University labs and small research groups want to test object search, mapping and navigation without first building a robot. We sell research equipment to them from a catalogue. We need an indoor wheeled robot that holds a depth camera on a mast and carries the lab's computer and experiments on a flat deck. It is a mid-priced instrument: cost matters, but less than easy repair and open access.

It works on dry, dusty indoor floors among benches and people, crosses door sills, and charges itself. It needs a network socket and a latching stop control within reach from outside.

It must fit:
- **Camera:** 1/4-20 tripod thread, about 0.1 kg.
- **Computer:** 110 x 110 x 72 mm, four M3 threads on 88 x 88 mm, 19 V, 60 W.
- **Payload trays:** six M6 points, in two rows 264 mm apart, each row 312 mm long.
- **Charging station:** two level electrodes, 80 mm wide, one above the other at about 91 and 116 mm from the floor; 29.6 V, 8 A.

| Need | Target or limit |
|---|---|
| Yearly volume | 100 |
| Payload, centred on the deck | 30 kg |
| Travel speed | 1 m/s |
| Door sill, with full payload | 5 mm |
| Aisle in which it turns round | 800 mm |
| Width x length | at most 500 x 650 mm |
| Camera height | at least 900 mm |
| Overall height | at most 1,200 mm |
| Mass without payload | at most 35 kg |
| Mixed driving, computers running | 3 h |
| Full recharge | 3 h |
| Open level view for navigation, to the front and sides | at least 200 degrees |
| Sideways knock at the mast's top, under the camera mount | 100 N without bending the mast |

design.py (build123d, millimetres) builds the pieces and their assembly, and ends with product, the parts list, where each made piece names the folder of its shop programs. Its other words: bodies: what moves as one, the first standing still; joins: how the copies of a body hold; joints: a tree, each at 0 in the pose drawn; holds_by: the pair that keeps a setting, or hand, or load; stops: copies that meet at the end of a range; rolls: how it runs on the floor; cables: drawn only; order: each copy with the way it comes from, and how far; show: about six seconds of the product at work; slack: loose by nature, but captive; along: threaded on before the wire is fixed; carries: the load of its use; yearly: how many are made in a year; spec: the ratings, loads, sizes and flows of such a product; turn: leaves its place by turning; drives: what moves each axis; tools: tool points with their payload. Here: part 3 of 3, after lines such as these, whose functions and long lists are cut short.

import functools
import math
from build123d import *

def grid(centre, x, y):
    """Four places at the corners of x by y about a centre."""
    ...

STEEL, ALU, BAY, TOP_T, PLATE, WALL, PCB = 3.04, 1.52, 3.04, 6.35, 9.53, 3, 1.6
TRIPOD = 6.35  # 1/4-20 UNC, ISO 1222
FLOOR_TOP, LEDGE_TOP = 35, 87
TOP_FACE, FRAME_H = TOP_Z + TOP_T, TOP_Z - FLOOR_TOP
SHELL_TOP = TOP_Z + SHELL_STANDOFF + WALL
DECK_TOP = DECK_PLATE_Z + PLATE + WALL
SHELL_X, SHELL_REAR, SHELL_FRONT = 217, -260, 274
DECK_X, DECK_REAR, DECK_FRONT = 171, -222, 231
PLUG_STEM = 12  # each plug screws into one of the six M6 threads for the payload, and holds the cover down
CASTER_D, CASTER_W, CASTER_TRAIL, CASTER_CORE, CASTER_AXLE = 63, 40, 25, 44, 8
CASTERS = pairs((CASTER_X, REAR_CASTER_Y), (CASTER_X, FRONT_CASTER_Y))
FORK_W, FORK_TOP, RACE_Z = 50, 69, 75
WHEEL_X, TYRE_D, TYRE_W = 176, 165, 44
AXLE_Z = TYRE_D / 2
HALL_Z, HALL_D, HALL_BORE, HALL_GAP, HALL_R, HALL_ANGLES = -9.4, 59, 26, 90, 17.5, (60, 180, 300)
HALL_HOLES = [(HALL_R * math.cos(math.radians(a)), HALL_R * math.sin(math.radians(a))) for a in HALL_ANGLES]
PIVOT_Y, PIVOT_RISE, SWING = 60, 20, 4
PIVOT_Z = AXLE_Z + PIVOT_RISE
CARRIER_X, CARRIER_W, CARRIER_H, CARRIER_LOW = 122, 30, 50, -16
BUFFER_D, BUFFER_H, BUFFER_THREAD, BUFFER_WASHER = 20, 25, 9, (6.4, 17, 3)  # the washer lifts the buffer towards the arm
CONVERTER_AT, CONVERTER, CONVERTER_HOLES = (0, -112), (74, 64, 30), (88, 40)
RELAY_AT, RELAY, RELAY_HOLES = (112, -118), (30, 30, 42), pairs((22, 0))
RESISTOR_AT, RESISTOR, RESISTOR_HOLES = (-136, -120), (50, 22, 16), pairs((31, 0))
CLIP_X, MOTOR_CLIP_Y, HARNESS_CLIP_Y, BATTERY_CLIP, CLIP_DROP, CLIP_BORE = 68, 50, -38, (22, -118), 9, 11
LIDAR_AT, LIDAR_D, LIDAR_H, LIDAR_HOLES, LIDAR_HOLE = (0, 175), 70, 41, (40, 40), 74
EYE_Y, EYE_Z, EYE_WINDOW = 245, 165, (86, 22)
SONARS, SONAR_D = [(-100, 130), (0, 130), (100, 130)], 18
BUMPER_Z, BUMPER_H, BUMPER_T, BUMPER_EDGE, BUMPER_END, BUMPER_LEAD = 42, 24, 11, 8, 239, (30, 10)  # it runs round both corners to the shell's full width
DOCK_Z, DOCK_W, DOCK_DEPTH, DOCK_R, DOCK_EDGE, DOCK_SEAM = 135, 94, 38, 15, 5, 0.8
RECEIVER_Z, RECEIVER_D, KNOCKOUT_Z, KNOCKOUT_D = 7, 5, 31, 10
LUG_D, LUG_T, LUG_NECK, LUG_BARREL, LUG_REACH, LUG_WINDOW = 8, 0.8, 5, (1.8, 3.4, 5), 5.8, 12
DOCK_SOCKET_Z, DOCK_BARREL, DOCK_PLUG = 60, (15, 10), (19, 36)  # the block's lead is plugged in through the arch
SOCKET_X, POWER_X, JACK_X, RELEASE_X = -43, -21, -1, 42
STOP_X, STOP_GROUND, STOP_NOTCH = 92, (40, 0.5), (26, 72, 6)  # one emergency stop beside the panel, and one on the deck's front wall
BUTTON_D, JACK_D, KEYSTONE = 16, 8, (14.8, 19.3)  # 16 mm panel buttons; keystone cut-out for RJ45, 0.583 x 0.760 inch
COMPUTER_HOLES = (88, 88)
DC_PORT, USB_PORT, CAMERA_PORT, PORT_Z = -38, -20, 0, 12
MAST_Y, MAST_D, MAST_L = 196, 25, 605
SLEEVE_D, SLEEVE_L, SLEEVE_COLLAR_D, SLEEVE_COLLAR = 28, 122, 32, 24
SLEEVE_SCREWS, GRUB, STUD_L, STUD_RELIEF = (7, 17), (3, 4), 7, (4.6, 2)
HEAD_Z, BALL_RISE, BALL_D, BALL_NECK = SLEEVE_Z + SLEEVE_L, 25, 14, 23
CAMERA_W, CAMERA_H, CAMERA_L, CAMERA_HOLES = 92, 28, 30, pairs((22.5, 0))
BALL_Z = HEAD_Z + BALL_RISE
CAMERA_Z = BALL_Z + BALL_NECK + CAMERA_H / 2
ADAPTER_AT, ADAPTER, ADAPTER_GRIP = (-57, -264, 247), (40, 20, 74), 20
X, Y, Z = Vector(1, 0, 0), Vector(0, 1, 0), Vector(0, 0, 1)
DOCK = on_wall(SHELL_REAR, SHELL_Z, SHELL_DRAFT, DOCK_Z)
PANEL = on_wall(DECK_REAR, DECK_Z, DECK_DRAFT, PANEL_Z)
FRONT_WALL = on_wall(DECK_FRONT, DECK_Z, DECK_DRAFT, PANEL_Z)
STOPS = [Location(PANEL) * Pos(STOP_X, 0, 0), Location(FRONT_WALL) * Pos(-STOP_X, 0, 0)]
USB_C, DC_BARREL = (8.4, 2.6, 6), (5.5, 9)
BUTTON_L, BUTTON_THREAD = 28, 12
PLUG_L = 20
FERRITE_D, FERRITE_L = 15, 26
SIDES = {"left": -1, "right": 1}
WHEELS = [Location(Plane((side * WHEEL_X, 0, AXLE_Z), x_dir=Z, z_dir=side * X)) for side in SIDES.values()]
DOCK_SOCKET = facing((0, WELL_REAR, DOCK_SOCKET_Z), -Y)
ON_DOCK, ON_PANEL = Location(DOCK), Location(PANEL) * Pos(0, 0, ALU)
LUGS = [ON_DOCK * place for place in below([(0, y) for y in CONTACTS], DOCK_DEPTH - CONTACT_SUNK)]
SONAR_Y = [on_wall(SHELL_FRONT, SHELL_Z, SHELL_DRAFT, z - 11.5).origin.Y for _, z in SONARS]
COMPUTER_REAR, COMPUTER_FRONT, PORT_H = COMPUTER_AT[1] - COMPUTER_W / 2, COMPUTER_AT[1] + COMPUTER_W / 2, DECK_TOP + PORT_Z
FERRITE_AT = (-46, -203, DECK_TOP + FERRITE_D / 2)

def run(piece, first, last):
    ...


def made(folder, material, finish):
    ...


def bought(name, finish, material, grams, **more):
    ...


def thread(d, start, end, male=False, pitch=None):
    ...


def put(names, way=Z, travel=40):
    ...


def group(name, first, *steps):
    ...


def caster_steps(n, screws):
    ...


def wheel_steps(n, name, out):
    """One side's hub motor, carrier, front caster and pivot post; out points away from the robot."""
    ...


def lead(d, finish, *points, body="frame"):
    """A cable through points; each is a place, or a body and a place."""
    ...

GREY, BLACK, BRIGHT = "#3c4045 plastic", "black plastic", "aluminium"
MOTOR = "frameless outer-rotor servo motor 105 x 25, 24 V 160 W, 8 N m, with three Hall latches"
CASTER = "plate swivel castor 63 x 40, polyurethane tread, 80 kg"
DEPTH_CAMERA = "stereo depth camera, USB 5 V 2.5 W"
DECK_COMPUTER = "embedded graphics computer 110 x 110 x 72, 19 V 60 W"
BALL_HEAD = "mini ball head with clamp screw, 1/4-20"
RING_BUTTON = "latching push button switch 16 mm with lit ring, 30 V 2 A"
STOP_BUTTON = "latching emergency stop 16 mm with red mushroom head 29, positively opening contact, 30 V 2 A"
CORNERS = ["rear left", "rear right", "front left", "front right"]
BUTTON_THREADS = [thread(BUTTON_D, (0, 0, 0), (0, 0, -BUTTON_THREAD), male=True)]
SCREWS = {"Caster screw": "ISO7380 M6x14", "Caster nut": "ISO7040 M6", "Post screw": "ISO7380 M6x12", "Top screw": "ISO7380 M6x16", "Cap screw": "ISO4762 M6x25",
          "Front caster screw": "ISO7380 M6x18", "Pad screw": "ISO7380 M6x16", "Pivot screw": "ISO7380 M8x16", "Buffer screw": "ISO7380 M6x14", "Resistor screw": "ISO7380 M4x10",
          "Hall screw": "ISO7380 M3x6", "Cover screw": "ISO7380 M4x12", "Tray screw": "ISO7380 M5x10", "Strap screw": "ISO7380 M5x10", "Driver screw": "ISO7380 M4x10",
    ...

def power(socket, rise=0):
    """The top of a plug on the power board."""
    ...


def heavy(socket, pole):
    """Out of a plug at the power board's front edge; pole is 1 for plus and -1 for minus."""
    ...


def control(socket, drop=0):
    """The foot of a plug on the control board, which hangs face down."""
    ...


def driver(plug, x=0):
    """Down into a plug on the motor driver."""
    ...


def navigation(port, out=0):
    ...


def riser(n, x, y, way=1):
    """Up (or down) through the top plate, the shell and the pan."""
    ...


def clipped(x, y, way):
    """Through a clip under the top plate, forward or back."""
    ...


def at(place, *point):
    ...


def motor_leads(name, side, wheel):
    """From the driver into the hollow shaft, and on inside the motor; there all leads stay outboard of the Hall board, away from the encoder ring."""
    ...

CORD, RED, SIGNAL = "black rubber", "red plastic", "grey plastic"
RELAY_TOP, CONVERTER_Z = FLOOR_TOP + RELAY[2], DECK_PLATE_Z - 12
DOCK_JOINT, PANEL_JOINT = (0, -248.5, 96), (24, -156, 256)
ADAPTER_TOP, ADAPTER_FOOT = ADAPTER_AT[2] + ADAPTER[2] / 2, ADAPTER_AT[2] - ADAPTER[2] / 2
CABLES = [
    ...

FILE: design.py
    *[lead(5, finish, *start, *clipped(CLIP_X + 2.6 * pole, HARNESS_CLIP_Y, 1), (58 + 2.8 * pole, -4, 168), (42 + 2.8 * pole, 44, 142), (33 + 3 * pole, 108, 136), *driver("supply", 3.5 * pole))
      for pole, finish, start in ((1, RED, [(RELAY_AT[0] + 6, RELAY_AT[1] + 6, RELAY_TOP + rise) for rise in (0, 24)] + [(102, -92, 146), (76, -66, 180)]),
                                  (-1, CORD, heavy("drive", -1) + [(47, -132, 118), (53, -122, 144), (60, -94, 168), (64, -66, 182)]))],
    lead(4, SIGNAL, power("relay"), power("relay", 14), (-30, -218, 156), (60, -200, 160), (112, -160, 130),
         (RELAY_AT[0] + 8, RELAY_AT[1] - 9, RELAY_TOP + 14), (RELAY_AT[0] + 8, RELAY_AT[1] - 9, RELAY_TOP)),
    lead(3, SIGNAL, power("inhibit"), power("inhibit", 12), (-58, -236, 138), (-70, -200, 160), (-68, -110, 176), *clipped(2.6 - CLIP_X, HARNESS_CLIP_Y, 1), (-52, -2, 160), (-28, 56, 140), (-12, 110, 132),
         *driver("inhibit")),
    lead(5, CORD, *[(RESISTOR_AT[0], RESISTOR_AT[1], FLOOR_TOP + RESISTOR[2] + rise) for rise in (0, 30)], (-112, -98, 140), (-78, -68, 179), *clipped(-2.4 - CLIP_X, HARNESS_CLIP_Y, 1),
         (-58, -2, 160), (-42, 50, 140), (-33, 108, 136), *driver("resistor")),
    *[cable for (name, side), wheel in zip(SIDES.items(), WHEELS) for cable in motor_leads(name, side, wheel)],
    # The charging block's lead drops through the notch in the chassis to its plug
    *[lead(3, finish, *[at(place, 0, -LUG_REACH, LUG_NECK + LUG_BARREL[2] + out) for out in (0, 3)], *[at(ON_DOCK, *spot) for spot in way], DOCK_JOINT)
      for place, finish, way in zip(LUGS, (RED, CORD), ([(-4, -16, 7), (-6, -20, -3), (-4, -29, -8)], [(2, -36, 14), (16, -22, 8), (19, -20, -2), (13, -26, -12)]))],
    lead(2, SIGNAL, at(ON_DOCK, 0, RECEIVER_Z, DOCK_DEPTH - WALL - 4), at(ON_DOCK, 0, RECEIVER_Z, 20), at(ON_DOCK, 0, 0, 10), at(ON_DOCK, 0, -14, -WALL - 1), DOCK_JOINT),
    lead(6.5, CORD, DOCK_JOINT, (0, -248.5, 80), (0, -234, 62), at(DOCK_SOCKET, 0, 0, DOCK_PLUG[1] + 14), at(DOCK_SOCKET, 0, 0, DOCK_PLUG[1])),
    lead(6, RED, at(DOCK_SOCKET, 0, 0, -BUTTON_THREAD), (1, -127, 68), (3, -126, 96), (4, -146, 124), (14, -190, 142), (8, -226, 138), power("charge", 14), power("charge")),
    lead(2, SIGNAL, at(DOCK_SOCKET, 0, 0, -BUTTON_THREAD), (14, -128, 66), (35, -130, 92), (36, -128, 130), (34, -100, 150), (28, -60, 160), control("receiver", 10), control("receiver")),
    lead(4.5, SIGNAL, power("control"), power("control", 14), (-44, -146, 156), (-26, -96, 178), (-8, -60, 164), control("power", 12), control("power")),
    lead(3, SIGNAL, control("CAN"), control("CAN", 10), (-20, -8, 148), (4, 76, 140), (10, 112, 130), *driver("data")),
    # The leads of sonars and bumper have a loop, to be drawn out through the shell
    *[lead(3, SIGNAL, (x, y - 16, z), (x, y - 28, z), *way, control(f"sonar {n}", 10), control(f"sonar {n}")) for n, (x, z), y, way in
      zip((1, 2, 3), SONARS, SONAR_Y, ([(-84, 204, 116), (-56, 196, 92), (-44, 172, 110), (-42, 130, 152), (-36, 56, 156)],
                                       [(-8, 208, 116), (-16, 192, 88), (-20, 168, 106), (-20, 130, 148), (-15, 50, 154)],
                                       [(84, 204, 116), (56, 196, 92), (40, 172, 110), (30, 130, 152), (24, 56, 154)]))],
    lead(3, SIGNAL, (BUMPER_LEAD[0], SHELL_FRONT - 1, BUMPER_Z), (BUMPER_LEAD[0], SHELL_FRONT - 12, BUMPER_Z), (20, 246, 50), (-6, 244, 66), (2, 242, 92), (26, 222, 92), (26, 184, 108),
         (40, 136, 158), (42, 50, 160), control("bumper", 10), control("bumper")),
    lead(5, RED, power("deck"), power("deck", 30), *riser(0, 6, 0), (8, -168, 270), (10, -160, CONVERTER_Z - 6), (10, CONVERTER_AT[1] - CONVERTER[1] / 2, CONVERTER_Z)),
    lead(2.4, SIGNAL, power("deck switch"), power("deck switch", 30), *riser(0, 10, -6), (18, -170, 272), (22, -158, CONVERTER_Z - 3), (22, CONVERTER_AT[1] - CONVERTER[1] / 2, CONVERTER_Z)),
    lead(4, RED, power("navigation"), power("navigation", 30), *riser(0, -5, 6), (-10, -140, 258), (-36, -30, 268), navigation(-2, 16), navigation(-2)),
    # The panel's leads have a loop, so that the deck cover lifts 140 with them plugged
    lead(5, SIGNAL, power("panel"), power("panel", 20), (-12, -186, 168), *riser(0, -4, -6), (10, -184, 244), (56, -180, 240), (88, -146, 236), (66, -116, 238), (36, -138, 246), PANEL_JOINT),
    *[lead(2.4, SIGNAL, PANEL_JOINT, ((x + PANEL_JOINT[0]) / 2, -168, 270), at(ON_PANEL, x, 0, -BUTTON_L - 8), at(ON_PANEL, x, 0, -BUTTON_L)) for x in (POWER_X, RELEASE_X)],
    # The front stop's lead winds to and fro under the deck plate, for the same lift
    *[lead(2.4, SIGNAL, PANEL_JOINT, *way, *[at(place, 0, 0, STOP_GROUND[1] - BUTTON_L - out) for out in (8, 0)]) for place, way in
      zip(STOPS, ([(58, -168, 270)],
                  [(52, -148, 268), (100, -138, 266), (144, -112, 262), (124, -84, 260), (76, -78, 260), (60, -58, 260), (80, -40, 260), (128, -34, 262),
                   (146, -10, 264), (124, 14, 266), (92, 24, 266), (84, 48, 267), (100, 110, 270)]))],
    lead(3, RED, (-8, CONVERTER_AT[1] - CONVERTER[1] / 2, CONVERTER_Z), (-12, -158, CONVERTER_Z - 2), (-44, -160, 284), (-84, -150, 262), (-88, -176, 244), (-50, -180, 250), (-12, -180, 264),
         at(ON_PANEL, JACK_X, 0, -26), at(ON_PANEL, JACK_X, 0, -13)),
    lead(5, "blue plastic", at(ON_PANEL, SOCKET_X, 0, -BUTTON_L), (-46, -174, 274), (-62, -136, 250), (-104, -120, 238), (-122, -84, 238), (-92, -60, 250), (-44, -34, 280), navigation(-1, 22), navigation(-1)),
    lead(3, SIGNAL, control("serial"), control("serial", 10), (0, 44, 158), *riser(1, 0, -7), (0, 30, 256), (0, 4, 278), navigation(0, 12), navigation(0)),
    lead(3.5, CORD, (0, LIDAR_AT[1] - LIDAR_D / 2, TOP_FACE + 7), (3, 100, TOP_FACE + 7), (6, 81, TOP_FACE + 10), (6, 76, SHELL_TOP + 8),
         (16, 32, 256), (20, 4, 278), navigation(1, 12), navigation(1)),
    lead(3.5, CORD, (0, EYE_Y - CAMERA_L / 2 - PLUG_L, EYE_Z), (0, 180, EYE_Z), (-6, 98, 170), *riser(1, -6, 4), (4, 60, 252), (34, 22, 260), (40, 4, 280), navigation(2, 12), navigation(2)),
    # The mast camera's lead hangs free, and its spare length lies in loops round the computer
    lead(4.5, CORD, ("camera", (0, MAST_Y - CAMERA_L / 2 - PLUG_L, CAMERA_Z)), ("camera", (8, MAST_Y - 54, CAMERA_Z - 10)), (32, 132, 978), (60, 118, 870), (72, 84, 685), (94, 60, 575),
         (113, 28, 480), (114, -22, 390), (96, -82, 337), (54, -146, DECK_TOP + 3), (8, -156, DECK_TOP + 6), (-42, -124, 343), (-70, -62, 369), (-68, 0, 411), (-38, 60, 427), (-6, 100, 420),
         (18, 128, 386), (-7, 140, 349), (-68, 120, 343), (-117, 110, 384), (-91, 120, 415), (-41, 110, 408), (0, 88, 380),
         (CAMERA_PORT + 2, COMPUTER_FRONT + 38, PORT_H + 7), (CAMERA_PORT, COMPUTER_FRONT + PLUG_L, PORT_H)),
    lead(3.8, CORD, at(ON_PANEL, JACK_X, 0, 2 + PLUG_L), (2, -262, 268), (7, -278, 234), (-18, -284, 210), (-66, -286, 208), (-86, -272, 240), (-72, -250, 300),
         (FERRITE_AT[0] - 3, DECK_REAR - 8, FERRITE_AT[2] - 2), (FERRITE_AT[0], FERRITE_AT[1] - FERRITE_L / 2, FERRITE_AT[2]), FERRITE_AT,
         (FERRITE_AT[0], FERRITE_AT[1] + FERRITE_L / 2, FERRITE_AT[2]),
         (-43, -150, DECK_TOP + 3), (DC_PORT, COMPUTER_REAR - PLUG_L - 14, PORT_H - 1), (DC_PORT, COMPUTER_REAR - PLUG_L, PORT_H)),
    # The network lead runs from the panel through its in-line adapter to the computer
    lead(3.8, CORD, at(ON_PANEL, SOCKET_X, 0, 1.5 + PLUG_L * 0.6), (-46, -244, ADAPTER_TOP + 4), (-52, -254, ADAPTER_TOP + 17), (ADAPTER_AT[0], ADAPTER_AT[1], ADAPTER_TOP + 10),
         (*ADAPTER_AT[:2], ADAPTER_TOP), ("adapter", (*ADAPTER_AT[:2], ADAPTER_TOP - ADAPTER_GRIP))),
    lead(3.8, CORD, *[("adapter", (*ADAPTER_AT[:2], z)) for z in (ADAPTER_FOOT + ADAPTER_GRIP, ADAPTER_FOOT)],
         (ADAPTER_AT[0] + 4, ADAPTER_AT[1] - 2, ADAPTER_FOOT - 14), (-22, -268, 194), (-2, -264, 222), (-16, -256, 290), (-28, -226, DECK_TOP + 5),
         (-31, -190, DECK_TOP + 2), (-22, -128, DECK_TOP + 6), (USB_PORT, COMPUTER_REAR - PLUG_L, PORT_H)),
]

product = {
    "name": "Indoor research robot with camera mast",
    "yearly": 100,
    "pieces": {
        "Shell": made("shell", "ABS", GREY),
        "Deck cover": made("deck_cover", "ABS", GREY),
        "Deck pan": made("deck_pan", "ABS", BLACK),
        "Dock hood": made("dock_hood", "PA12", GREY),
        "Contact holder": made("contact_holder", "PA12", GREY),
        "Contact": made("contact", "brass C360", "nickel"),
        "Label": made("label", "PET", "white plastic"),
        "Panel": made("panel", "aluminium 5052-H32", "black paint"),
        "Chassis": made("chassis", "mild steel S235", "black paint"),
        "Top plate": made("top_plate", "aluminium 6061-T6", BRIGHT),
        "Deck plate": made("deck_plate", "aluminium 6061-T6", BRIGHT),
        "Post": made("post", "aluminium 6061-T6", BRIGHT),
        "Battery tray": made("battery_tray", "aluminium 5052-H32", BRIGHT),
        "Battery strap": made("battery_strap", "aluminium 5052-H32", BRIGHT),
        "Battery pad": made("battery_pad", "foam", "black foam"),
        "Strap pad": made("strap_pad", "foam", "black foam"),
        "Camera bracket": made("camera_bracket", "aluminium 5052-H32", BRIGHT),
        "Front post": made("front_post", "aluminium 6061-T6", BRIGHT),
        "Pivot post": made("pivot_post", "aluminium 6061-T6", BRIGHT),
        "Pivot pin": made("pivot_pin", "alloy steel 42CrMo4", "blackened steel"),
        "Caster pad": made("caster_pad", "aluminium 6061-T6", BRIGHT),
        "Carrier": made("carrier", "aluminium 6061-T6", BRIGHT),
        "Clamp cap": made("clamp_cap", "aluminium 6061-T6", BRIGHT),
        "Bush": made("bush", "phosphor bronze", "bronze"),
        "Wheel shaft": made("wheel_shaft", "alloy steel 42CrMo4", "blackened steel"),
        "Hub": made("hub", "aluminium 6061-T6", BRIGHT),
        "Hub cover": made("hub_cover", "aluminium 6061-T6", BRIGHT),
        "Hall board": made("hall_board", "FR4", "green plastic"),
        "Power board": made("power_board", "FR4", "green plastic"),
        "Control board": made("control_board", "FR4", "green plastic"),
        "Mast foot": made("mast_foot", "aluminium 5052-H32", BRIGHT),
        "Mast stub": made("mast_stub", "aluminium 6061-T6", BRIGHT),
        "Mast": made("mast", "aluminium 6063-T6", BRIGHT),
        "Mast sleeve": {**made("mast_sleeve", "aluminium 6061-T6", BRIGHT),
                        "threads": [thread(TRIPOD, (0, 0, SLEEVE_L + STUD_L), (0, 0, SLEEVE_L + STUD_RELIEF[1]), male=True)]},
        **{name: {"bought": size} for name, size in SCREWS.items()},
        "Panel screw": {"bought": "ISO7380 M3x8", "finish": "blackened steel"},
        "Key": bought("parallel key DIN 6885 A 6 x 6 x 14", "steel", "steel", 4),
        "Pivot washer": bought("large washer ISO 7093 M8", "zinc steel", "steel", 6),
        "Buffer washer": bought("thick washer 6.4 x 17 x 3", "zinc steel", "steel", 4.6),
        "Buffer": bought("rubber buffer 20 x 25 with an M6 insert", "black rubber", "rubber", 16, threads=[thread(6, (0, 0, 0), (0, 0, BUFFER_THREAD))]),
        "Lead bush": bought("oval silicone cable bush 10 x 7", "black rubber", "silicone", 0.2),
        "Stator": bought(MOTOR, "#6f8f3a paint", "steel", 760, threads=[thread(3, (x, y, HALL_Z), (x, y, HALL_Z + 7)) for x, y in HALL_HOLES]),
        "Winding": bought(MOTOR, "copper", "copper", 330),
        "Magnet ring": bought(MOTOR, "nickel", "steel", 430),
        "Hall latch": bought(MOTOR, BLACK, "epoxy", 0.1),
        "Encoder ring": bought("magnetic encoder ring 56, one track of 40 pole pairs", BLACK, "ferrite", 18),
        "Tyre": bought("solid polyurethane tyre 165 x 44", "black rubber", "rubber", 340),
        "Caster plate": bought(CASTER, "zinc steel", "steel", 120),
        "Caster fork": bought(CASTER, "zinc steel", "steel", 170),
        "Caster wheel": bought(CASTER, "grey plastic", "PA6", 70),
        "Caster tread": bought(CASTER, "#a86a10 rubber", "polyurethane", 70),
        "Battery": bought("LiFePO4 battery pack 25.6 V 18 Ah with protection board, thermistor and 40 A fuse", "#1f5fc4 plastic", "lithium cells", 3900),
        "Battery plug": bought("XT90 anti-spark plug of a lead, 45 A", "yellow plastic", "PA6", 12),
        "Motor driver": bought("two-channel servo driver 24 V, 15 A rated and 30 A peak a channel, CAN, inhibit input and brake chopper", "#26282b paint", "aluminium", 430),
        "Drive relay": bought("power relay 70 A, coil 24 V 2 W", BLACK, "PA6", 60),
        "Brake resistor": bought("aluminium-clad brake resistor 3.9 ohm, 500 J a pulse", "#b89a3c paint", "aluminium", 45),
        "Dock socket": bought("keyed panel socket M16, two poles of 10 A and three for signals", BLACK, "PA6", 9, threads=BUTTON_THREADS),
        "Cable lug": bought("crimp ring lug M4 for 1.5 mm2, angled 90 degrees, tinned", "tin", "copper", 0.7),
        "Dock plug": bought("keyed five-pole plug of a lead", BLACK, "PA6", 14),
        "Navigation computer": bought("fanless navigation computer 12 V 12 W", "#26282b paint", "aluminium", 420),
        "Converter": bought("DC-DC converter 24 V to 19 V 5 A with enable input", BRIGHT, "aluminium", 240),
        "Lidar": bought("360 degree lidar 5 V 2 W", BLACK, "PC", 160, threads=[thread(3, (x, y, 0), (x, y, 7)) for x, y in grid((0, 0), *LIDAR_HOLES)]),
        "Sonar": bought("ultrasonic sensor 5 V 0.1 W in a rubber sleeve, with a socket at its back", "black rubber", "rubber", 10),
        "Bumper": bought("self-adhesive safety edge, normally closed, 30 V 0.5 A, with a socket at its back", "black rubber", "rubber", 110),
        "Dock receiver": bought("infrared receiver 5 V 38 kHz with lead", BLACK, "epoxy", 1),
        "Camera": bought(DEPTH_CAMERA, "#c9c9c4 paint", "aluminium", 92,
                         threads=[thread(TRIPOD, (0, 0, -CAMERA_H / 2), (0, 0, 7.5 - CAMERA_H / 2)),
                                  *[thread(3, (x, -CAMERA_L / 2, 0), (x, USB_C[2] - CAMERA_L / 2, 0)) for x, _ in CAMERA_HOLES]]),
        "Camera glass": bought(DEPTH_CAMERA, BLACK, "PC", 6),
        "Computer base": bought(DECK_COMPUTER, BLACK, "PC-ABS", 300, threads=[thread(3, (x, y, 0), (x, y, 6.5)) for x, y in grid((0, 0), *COMPUTER_HOLES)]),
        "Computer case": bought(DECK_COMPUTER, "#5d5d60 paint", "aluminium", 530),
        "Computer side": bought(DECK_COMPUTER, BLACK, "PC-ABS", 40),
        "Head body": bought(BALL_HEAD, "#8c8e90 paint", "aluminium", 28, threads=[thread(TRIPOD, (0, 0, 0), (0, 0, STUD_L + 2))]),
        "Head ball": bought(BALL_HEAD, "chrome", "steel", 20, threads=[thread(TRIPOD, (0, 0, BALL_NECK + 5), (0, 0, BALL_NECK), male=True)]),
        "Ring button": bought(RING_BUTTON, "stainless steel", "stainless steel", 12, threads=BUTTON_THREADS),
        "Ring button cap": bought(RING_BUTTON, BLACK, "PC", 1),
        "Stop button": bought(STOP_BUTTON, BLACK, "PC", 14, threads=BUTTON_THREADS),
        "Stop button cap": bought(STOP_BUTTON, "red plastic", "PC", 8),
        "Stop ground": bought("yellow emergency stop plate 40 with a 16 mm hole", "yellow plastic", "PVC", 0.7),
        **dict.fromkeys(("Button nut", "Socket nut"), bought("knurled panel ring M16 x 1", "nickel", "brass", 2, threads=[thread(BUTTON_D, (0, 0, 0), (0, 0, 3))])),
        "Network socket": bought("keystone RJ45 coupler", BLACK, "PC", 8),
        "Network plug": bought("RJ45 plug of a patch lead", "grey plastic", "PVC", 3),
        "Network adapter": bought("USB to Ethernet adapter 5 V 1 W on its leads", "#54565e plastic", "ABS", 45),
        "USB plug": bought("USB-C plug of a lead", BLACK, "PVC", 3),
        "DC plug": bought("barrel plug 5.5 of a lead", BLACK, "PVC", 4),
        "Ferrite": bought("ferrite bead moulded on a lead", BLACK, "ferrite", 14),
        "Deck plug": bought("nylon blanking thumb screw M6 x 12, flat head 25", "#5c6167 plastic", "PA6", 2, threads=[thread(6, (0, 0, -PLUG_STEM), (0, 0, 1 - WALL), male=True)]),
        "Slot grommet": bought("oval blind grommet 44 x 9", "black rubber", "rubber", 1.5),
        "Cable clip": bought("self-adhesive tie mount 19 x 19 with cable tie", "white plastic", "PA6", 1.5),
        "Grommet": bought("cable grommet 34 x 6", "black rubber", "rubber", 3),
    },
    "bodies": {
        "frame": ["Chassis-1"],
        **{f"{name} carrier": [*[f"{piece}-{n}" for piece in ("Carrier", "Clamp cap", "Caster pad", "Wheel shaft", "Key", "Lead bush", "Stator", "Winding", "Hall board",
                                                              "Hub bearing inner", "Cover bearing inner")],
                               *[copy for piece, count in (("Bush", 2), ("Cap screw", 4), ("Pad screw", 4), ("Front caster screw", 4), ("Hall screw", 3), ("Hall latch", 3))
                                 for copy in run(piece, count * (n - 1) + 1, count * n)],
                               f"Caster plate-{n + 2}", *run("Caster nut", 4 * n + 5, 4 * n + 8)] for n, name in enumerate(SIDES, 1)},
        **{f"{name} wheel": [*[f"{piece}-{n}" for piece in ("Hub", "Hub cover", "Magnet ring", "Encoder ring", "Tyre", "Hub bearing outer", "Cover bearing outer")],
                             *run("Cover screw", 8 * n - 7, 8 * n)] for n, name in enumerate(SIDES, 1)},
        **{f"{name} fork": [f"Caster fork-{n}"] for n, name in enumerate(CORNERS, 1)},
        **{f"{name} roller": [f"Caster wheel-{n}", f"Caster tread-{n}"] for n, name in enumerate(CORNERS, 1)},
        "camera": ["Head ball-1", "Camera-1", "Camera glass-1", "USB plug-1"],
        "adapter": ["Network adapter-1"],
    },
    "joins": [
        *[[f"{a}-{n}", f"{b}-{n}", how] for n in (1, 2) for a, b, how in (
            ("Key", "Wheel shaft", "press"), ("Lead bush", "Wheel shaft", "press"), ("Stator", "Wheel shaft", "press"),
            ("Pivot pin", "Pivot post", "press"),
            ("Hub bearing outer", "Hub", "press"), ("Cover bearing outer", "Hub cover", "press"), ("Magnet ring", "Hub", "glue"), ("Tyre", "Hub", "glue"),
            ("Encoder ring", "Hub cover", "glue"))],
        *[[f"Strap pad-{n}", f"Battery strap-{(n + 1) // 2}", "glue"] for n in range(1, 5)],
        *[[name, "Top plate-1", "glue"] for name in run("Cable clip", 1, 5)],
        *[[f"Bush-{n}", f"Carrier-{(n + 1) // 2}", "press"] for n in range(1, 5)],
        # Nuts and standoffs are clinched: the sheet flows into a groove of their shank
        *[[name, "Chassis-1", "press"] for name in run("Power standoff", 1, 4) + run("Bay nut", 1, 8) + run("Clinch nut", 1, 8)],
        *[[name, "Top plate-1", "press"] for name in run("Shell standoff", 1, 10) + run("Control standoff", 1, 4)],
        # The inserts are knurled and melted in
        *[[name, "Dock hood-1", "press"] for name in run("Insert", 1, 2)],
        *[[name, "Contact holder-1", "press"] for name in run("Insert", 3, 6)],
        # Grommets and sonar sleeves also catch behind the wall with a rubber lip
        *[[name, "Top plate-1", "press"] for name in run("Grommet", 1, 2)],
        *[[name, "Shell-1", "press"] for name in run("Sonar", 1, 3)],
        ["Slot grommet-1", "Deck cover-1", "press"],
        # Plugs are held by their sockets' springs, and the network plug by its latch
        *[[name, "Computer base-1", "press"] for name in ("USB plug-3", "USB plug-4", "DC plug-1")],
        ["USB plug-1", "Camera-1", "press"], ["USB plug-2", "Camera-2", "press"], ["DC plug-2", "Jack-1", "press"], ["Network plug-1", "Network socket-1", "press"],
        ["Battery plug-1", "Battery-1", "press"], ["Dock plug-1", "Dock socket-1", "press"],
        ["Network socket-1", "Panel-1", "snap"], ["Label-1", "Shell-1", "glue"], ["Bumper-1", "Shell-1", "glue"], ["Dock receiver-1", "Dock hood-1", "glue"],
        ["Battery pad-1", "Battery tray-1", "glue"],
    ],

    "joints": [
        *[joint for name, side in SIDES.items() for joint in (
            {"name": f"{name} suspension", "type": "hinge", "on": "frame", "moves": f"{name} carrier", "at": [side * CARRIER_X, PIVOT_Y, PIVOT_Z], "axis": [1, 0, 0],
             "range": [-SWING, SWING]},
            {"name": f"{name} drive", "type": "hinge", "on": f"{name} carrier", "moves": f"{name} wheel", "at": [side * WHEEL_X, 0, AXLE_Z], "axis": [-1, 0, 0]})],
        *[joint for name, (x, y), on in zip(CORNERS, CASTERS, ("frame", "frame", "left carrier", "right carrier")) for joint in (
            {"name": f"{name} swivel", "type": "hinge", "on": on, "moves": f"{name} fork", "at": [x, y, RACE_Z], "axis": [0, 0, 1]},
            {"name": f"{name} roll", "type": "hinge", "on": f"{name} fork", "moves": f"{name} roller", "at": [x, y - CASTER_TRAIL, CASTER_D / 2], "axis": [-1, 0, 0]})],
        {"name": "head", "type": "ball", "on": "frame", "moves": "camera", "at": [0, MAST_Y, BALL_Z], "axis": [0, 0, 1],
         "range": {"tilt": [-30, 30], "lean": [-30, 30], "turn": [-180, 180]}, "holds_by": ["Head body-1", "Head ball-1"]},
        {"name": "adapter", "type": "ball", "on": "frame", "moves": "adapter", "at": [*ADAPTER_AT[:2], ADAPTER_TOP], "axis": [0, 0, 1], "slack": True},  # it dangles on its leads
    ],
    "stops": [{"joint": f"{name} suspension", "at": at, "between": [f"Carrier-{n}", f"Buffer-{buffer}"]} for n, name in enumerate(SIDES, 1) for at, buffer in ((SWING, n), (-SWING, n + 2))],
    "drives": [{"joint": f"{name} drive", "by": [f"Stator-{n}", f"Magnet ring-{n}"], "rated": 8, "peak": 15, "speed": 1200, "brake": False} for n, name in enumerate(SIDES, 1)],
    "tools": [{"on": "Deck plate-1", "at": [0, 0, DECK_TOP], "payload_kg": 30}],
    "rolls": {"along": [0, 1, 0], "wheels": [*[[f"{name} drive", f"Tyre-{n}"] for n, name in enumerate(SIDES, 1)],
                                             *[[f"{name} roll", f"Caster tread-{n}"] for n, name in enumerate(CORNERS, 1)]]},
    "carries": [{"on": ["Deck plate-1"], "newtons": 300}],
    "cables": CABLES,
    # The screws of posts, pivots, clamp caps, hubs, Hall boards and mast go in with medium thread locker, and the wheel bearings' outer rings
    # with retaining compound; neither is listed as a join
    # Tightening: the clamp caps' screws 10 N m, the lugs' 1.2 N m, and those that hold the contacts in their nylon holder 0.3 N m
    "order": [
        {"put": ["Chassis-1"]},
        put(run("Bay nut", 1, 4), Z, 15), put(run("Bay nut", 5, 8) + run("Clinch nut", 1, 8) + run("Power standoff", 1, 4), -Z, 20),
        put("Dock socket-1", -Y, 20), put("Socket nut-1", Y, 15),
        *caster_steps(1, run("Caster screw", 1, 4)), *caster_steps(2, run("Caster screw", 5, 8)),
        put(run("Buffer washer", 1, 4), Z, 20), put(run("Post", 1, 2) + run("Front post", 1, 2) + run("Buffer", 1, 4)), put(run("Post screw", 1, 4) + run("Buffer screw", 1, 4), -Z, 20),
        *wheel_steps(1, "left", -X), put("@left drive", Z, 200), put(run("Post screw", 5, 6), -Z, 20),
        *wheel_steps(2, "right", X), put("@right drive", Z, 200), put(run("Post screw", 7, 8), -Z, 20),
        *[step for n in (1, 2) for step in (group(f"strap {n}", f"Battery strap-{n}", put(run("Strap pad", 2 * n - 1, 2 * n), -Z, 100)), put(f"@strap {n}", Z, 170))],
        put(run("Strap screw", 1, 4)),
        put("Motor driver-1", Z, 120), put(run("Driver screw", 1, 4)),
        put(["Drive relay-1", "Brake resistor-1"], Z, 170), put(run("Relay screw", 1, 2) + run("Resistor screw", 1, 2)),
        put("Power board-1", Z, 120), put(run("Board screw", 1, 4)),
        group("front eye", "Camera bracket-1", put(["Camera-2", "Camera glass-2"], Y), put(run("Camera screw", 1, 2), -Y, 15), put("USB plug-2", -Y)),
        group("top", "Top plate-1", put(run("Shell standoff", 1, 10), -Z, 25), put(run("Control standoff", 1, 4), Z, 20), put(run("Grommet", 1, 2), Z, 15),
              put(run("Cable clip", 1, 5), -Z, 20),
              put("Lidar-1"), put(run("Lidar screw", 1, 4), -Z, 15), put("@front eye", -Z), put(run("Bracket screw", 1, 2), -Z, 15),
              put("Control board-1", -Z), put(run("Board screw", 5, 8), -Z, 15), put(run("Post", 3, 6)), put(run("Top screw", 9, 12), -Z, 20)),
        put("@top", Z, 80), put(run("Top screw", 1, 8), Z, 20),  # the harness of the base is plugged in now, from its open sides
        group("hood", "Dock hood-1", put(run("Insert", 1, 2), -DOCK.z_dir, 15), put("Dock receiver-1", -DOCK.z_dir, 45)),
        group("holder", "Contact holder-1", put(run("Insert", 3, 6), -DOCK.z_dir, 15), put(run("Contact", 1, 2), DOCK.z_dir, 15), put(run("Contact screw", 1, 4), -DOCK.z_dir, 45),
              put(run("Cable lug", 1, 2), -DOCK.z_dir, 45), put(run("Lug screw", 1, 2), -DOCK.z_dir, 45)),
        group("shell", "Shell-1", put("@hood", DOCK.z_dir), put("@holder", DOCK.z_dir), put(run("Dock screw", 1, 6), -DOCK.z_dir, 15),
              put("Label-1", DOCK.z_dir)),
        put("@shell", Z, 300), put(run("Shell screw", 1, 6), Z, 20), put("Dock plug-1", -Y, 80),
        put(run("Sonar", 1, 3) + ["Bumper-1"], Y, 60),  # each is first plugged to its lead, which is drawn out through its hole
        put("Deck pan-1", Z, 110), put(run("Pan screw", 1, 4), Z, 20),
        group("panel", "Panel-1", put("Network socket-1", -PANEL.z_dir),
              *[put([f"{kind}-{n}", f"{kind} cap-{n}"], PANEL.z_dir) for kind, n in (("Ring button", 1), ("Ring button", 2))],
              put("Jack-1", PANEL.z_dir), put("Jack nut-1", -PANEL.z_dir), put(run("Button nut", 1, 2), -PANEL.z_dir)),
        group("computer", "Computer base-1", put(["Computer case-1", "Computer side-1"])),
        group("deck", "Deck plate-1", put(["Navigation computer-1", "Converter-1"], -Z), put(run("Unit screw", 1, 8), -Z, 15), put("Mast stub-1"), put("Stub screw-1", -Z, 30)),
        put("@deck", Z, 90), put(run("Deck screw", 1, 4), Z, 25),  # the risers are plugged in now, under the open deck
        group("deck cover", "Deck cover-1", put("@computer"), put(run("Computer screw", 1, 4), -Z, 20), put("Slot grommet-1", Z, 15),
              put("@panel", PANEL.z_dir), put(run("Panel screw", 1, 2), PANEL.z_dir, 15), put(run("Panel nut", 1, 2), -PANEL.z_dir, 15),
              *[step for n, wall in ((1, PANEL), (2, FRONT_WALL)) for step in (
                  put(f"Stop ground-{n}", wall.z_dir), put([f"Stop button-{n}", f"Stop button cap-{n}"], wall.z_dir), put(f"Button nut-{n + 2}", -wall.z_dir))]),
        put("@deck cover", Z, 140), put(run("Deck plug", 1, 6), Z, 20), put("Mast foot-1", Z, 70), put(run("Foot screw", 1, 4), Z, 20),
        put("Mast-1", Z, 70), put(run("Mast screw", 1, 2), Y, 15), put("Mast sleeve-1", Z, 80), put(run("Sleeve screw", 1, 2), Y, 10),
        put(["Head body-1", "Head ball-1"], Z, 20), put(["Camera-1", "Camera glass-1"], Z, 20),
        put(["USB plug-1", "USB plug-4", "DC plug-1"], -Y, 15), put("USB plug-3", Y, 15), put(["DC plug-2", "Network plug-1"], PANEL.z_dir, 20),
        put("Ferrite-1"), put("Network adapter-1", -Y),  # both come moulded on their leads
        group("battery", "Battery tray-1", put("Battery pad-1"), put("Battery-1", Z, 60), put("Battery plug-1", -Y, 15)), put("@battery", -Z, 120), put(run("Tray screw", 1, 4), -Z, 20),
    ],
    "show": [
        {"move": {"head.tilt": -12}, "seconds": 0.4},
        {"move": {"head.tilt": 0}, "seconds": 0.4},
        {"move": {"roll": 900}, "seconds": 2.4},
        {"move": {"roll": 800, **{f"{name} swivel": 180 for name in CORNERS}}, "seconds": 0.8},
        {"move": {"roll": 0}, "seconds": 2},
    ],
    # The watts are those of two 160 W motors and 100 W of computers and sensors; the loads are a knock on the mast and the drives' peak.
    "spec": {"grams": 31000, "volts": 25.6, "watts": 420, "run_hours": 3, "mates": [["Mast sleeve-1", "1/4-20"]],
             "loads": [*[{"on": "Mast sleeve-1", "newtons": 100, "way": list(way), "at": [0, MAST_Y, HEAD_Z]} for way in (X, -Y)],
                       *[{"joint": f"{name} drive", "newton_metres": 15} for name in SIDES]]},
}
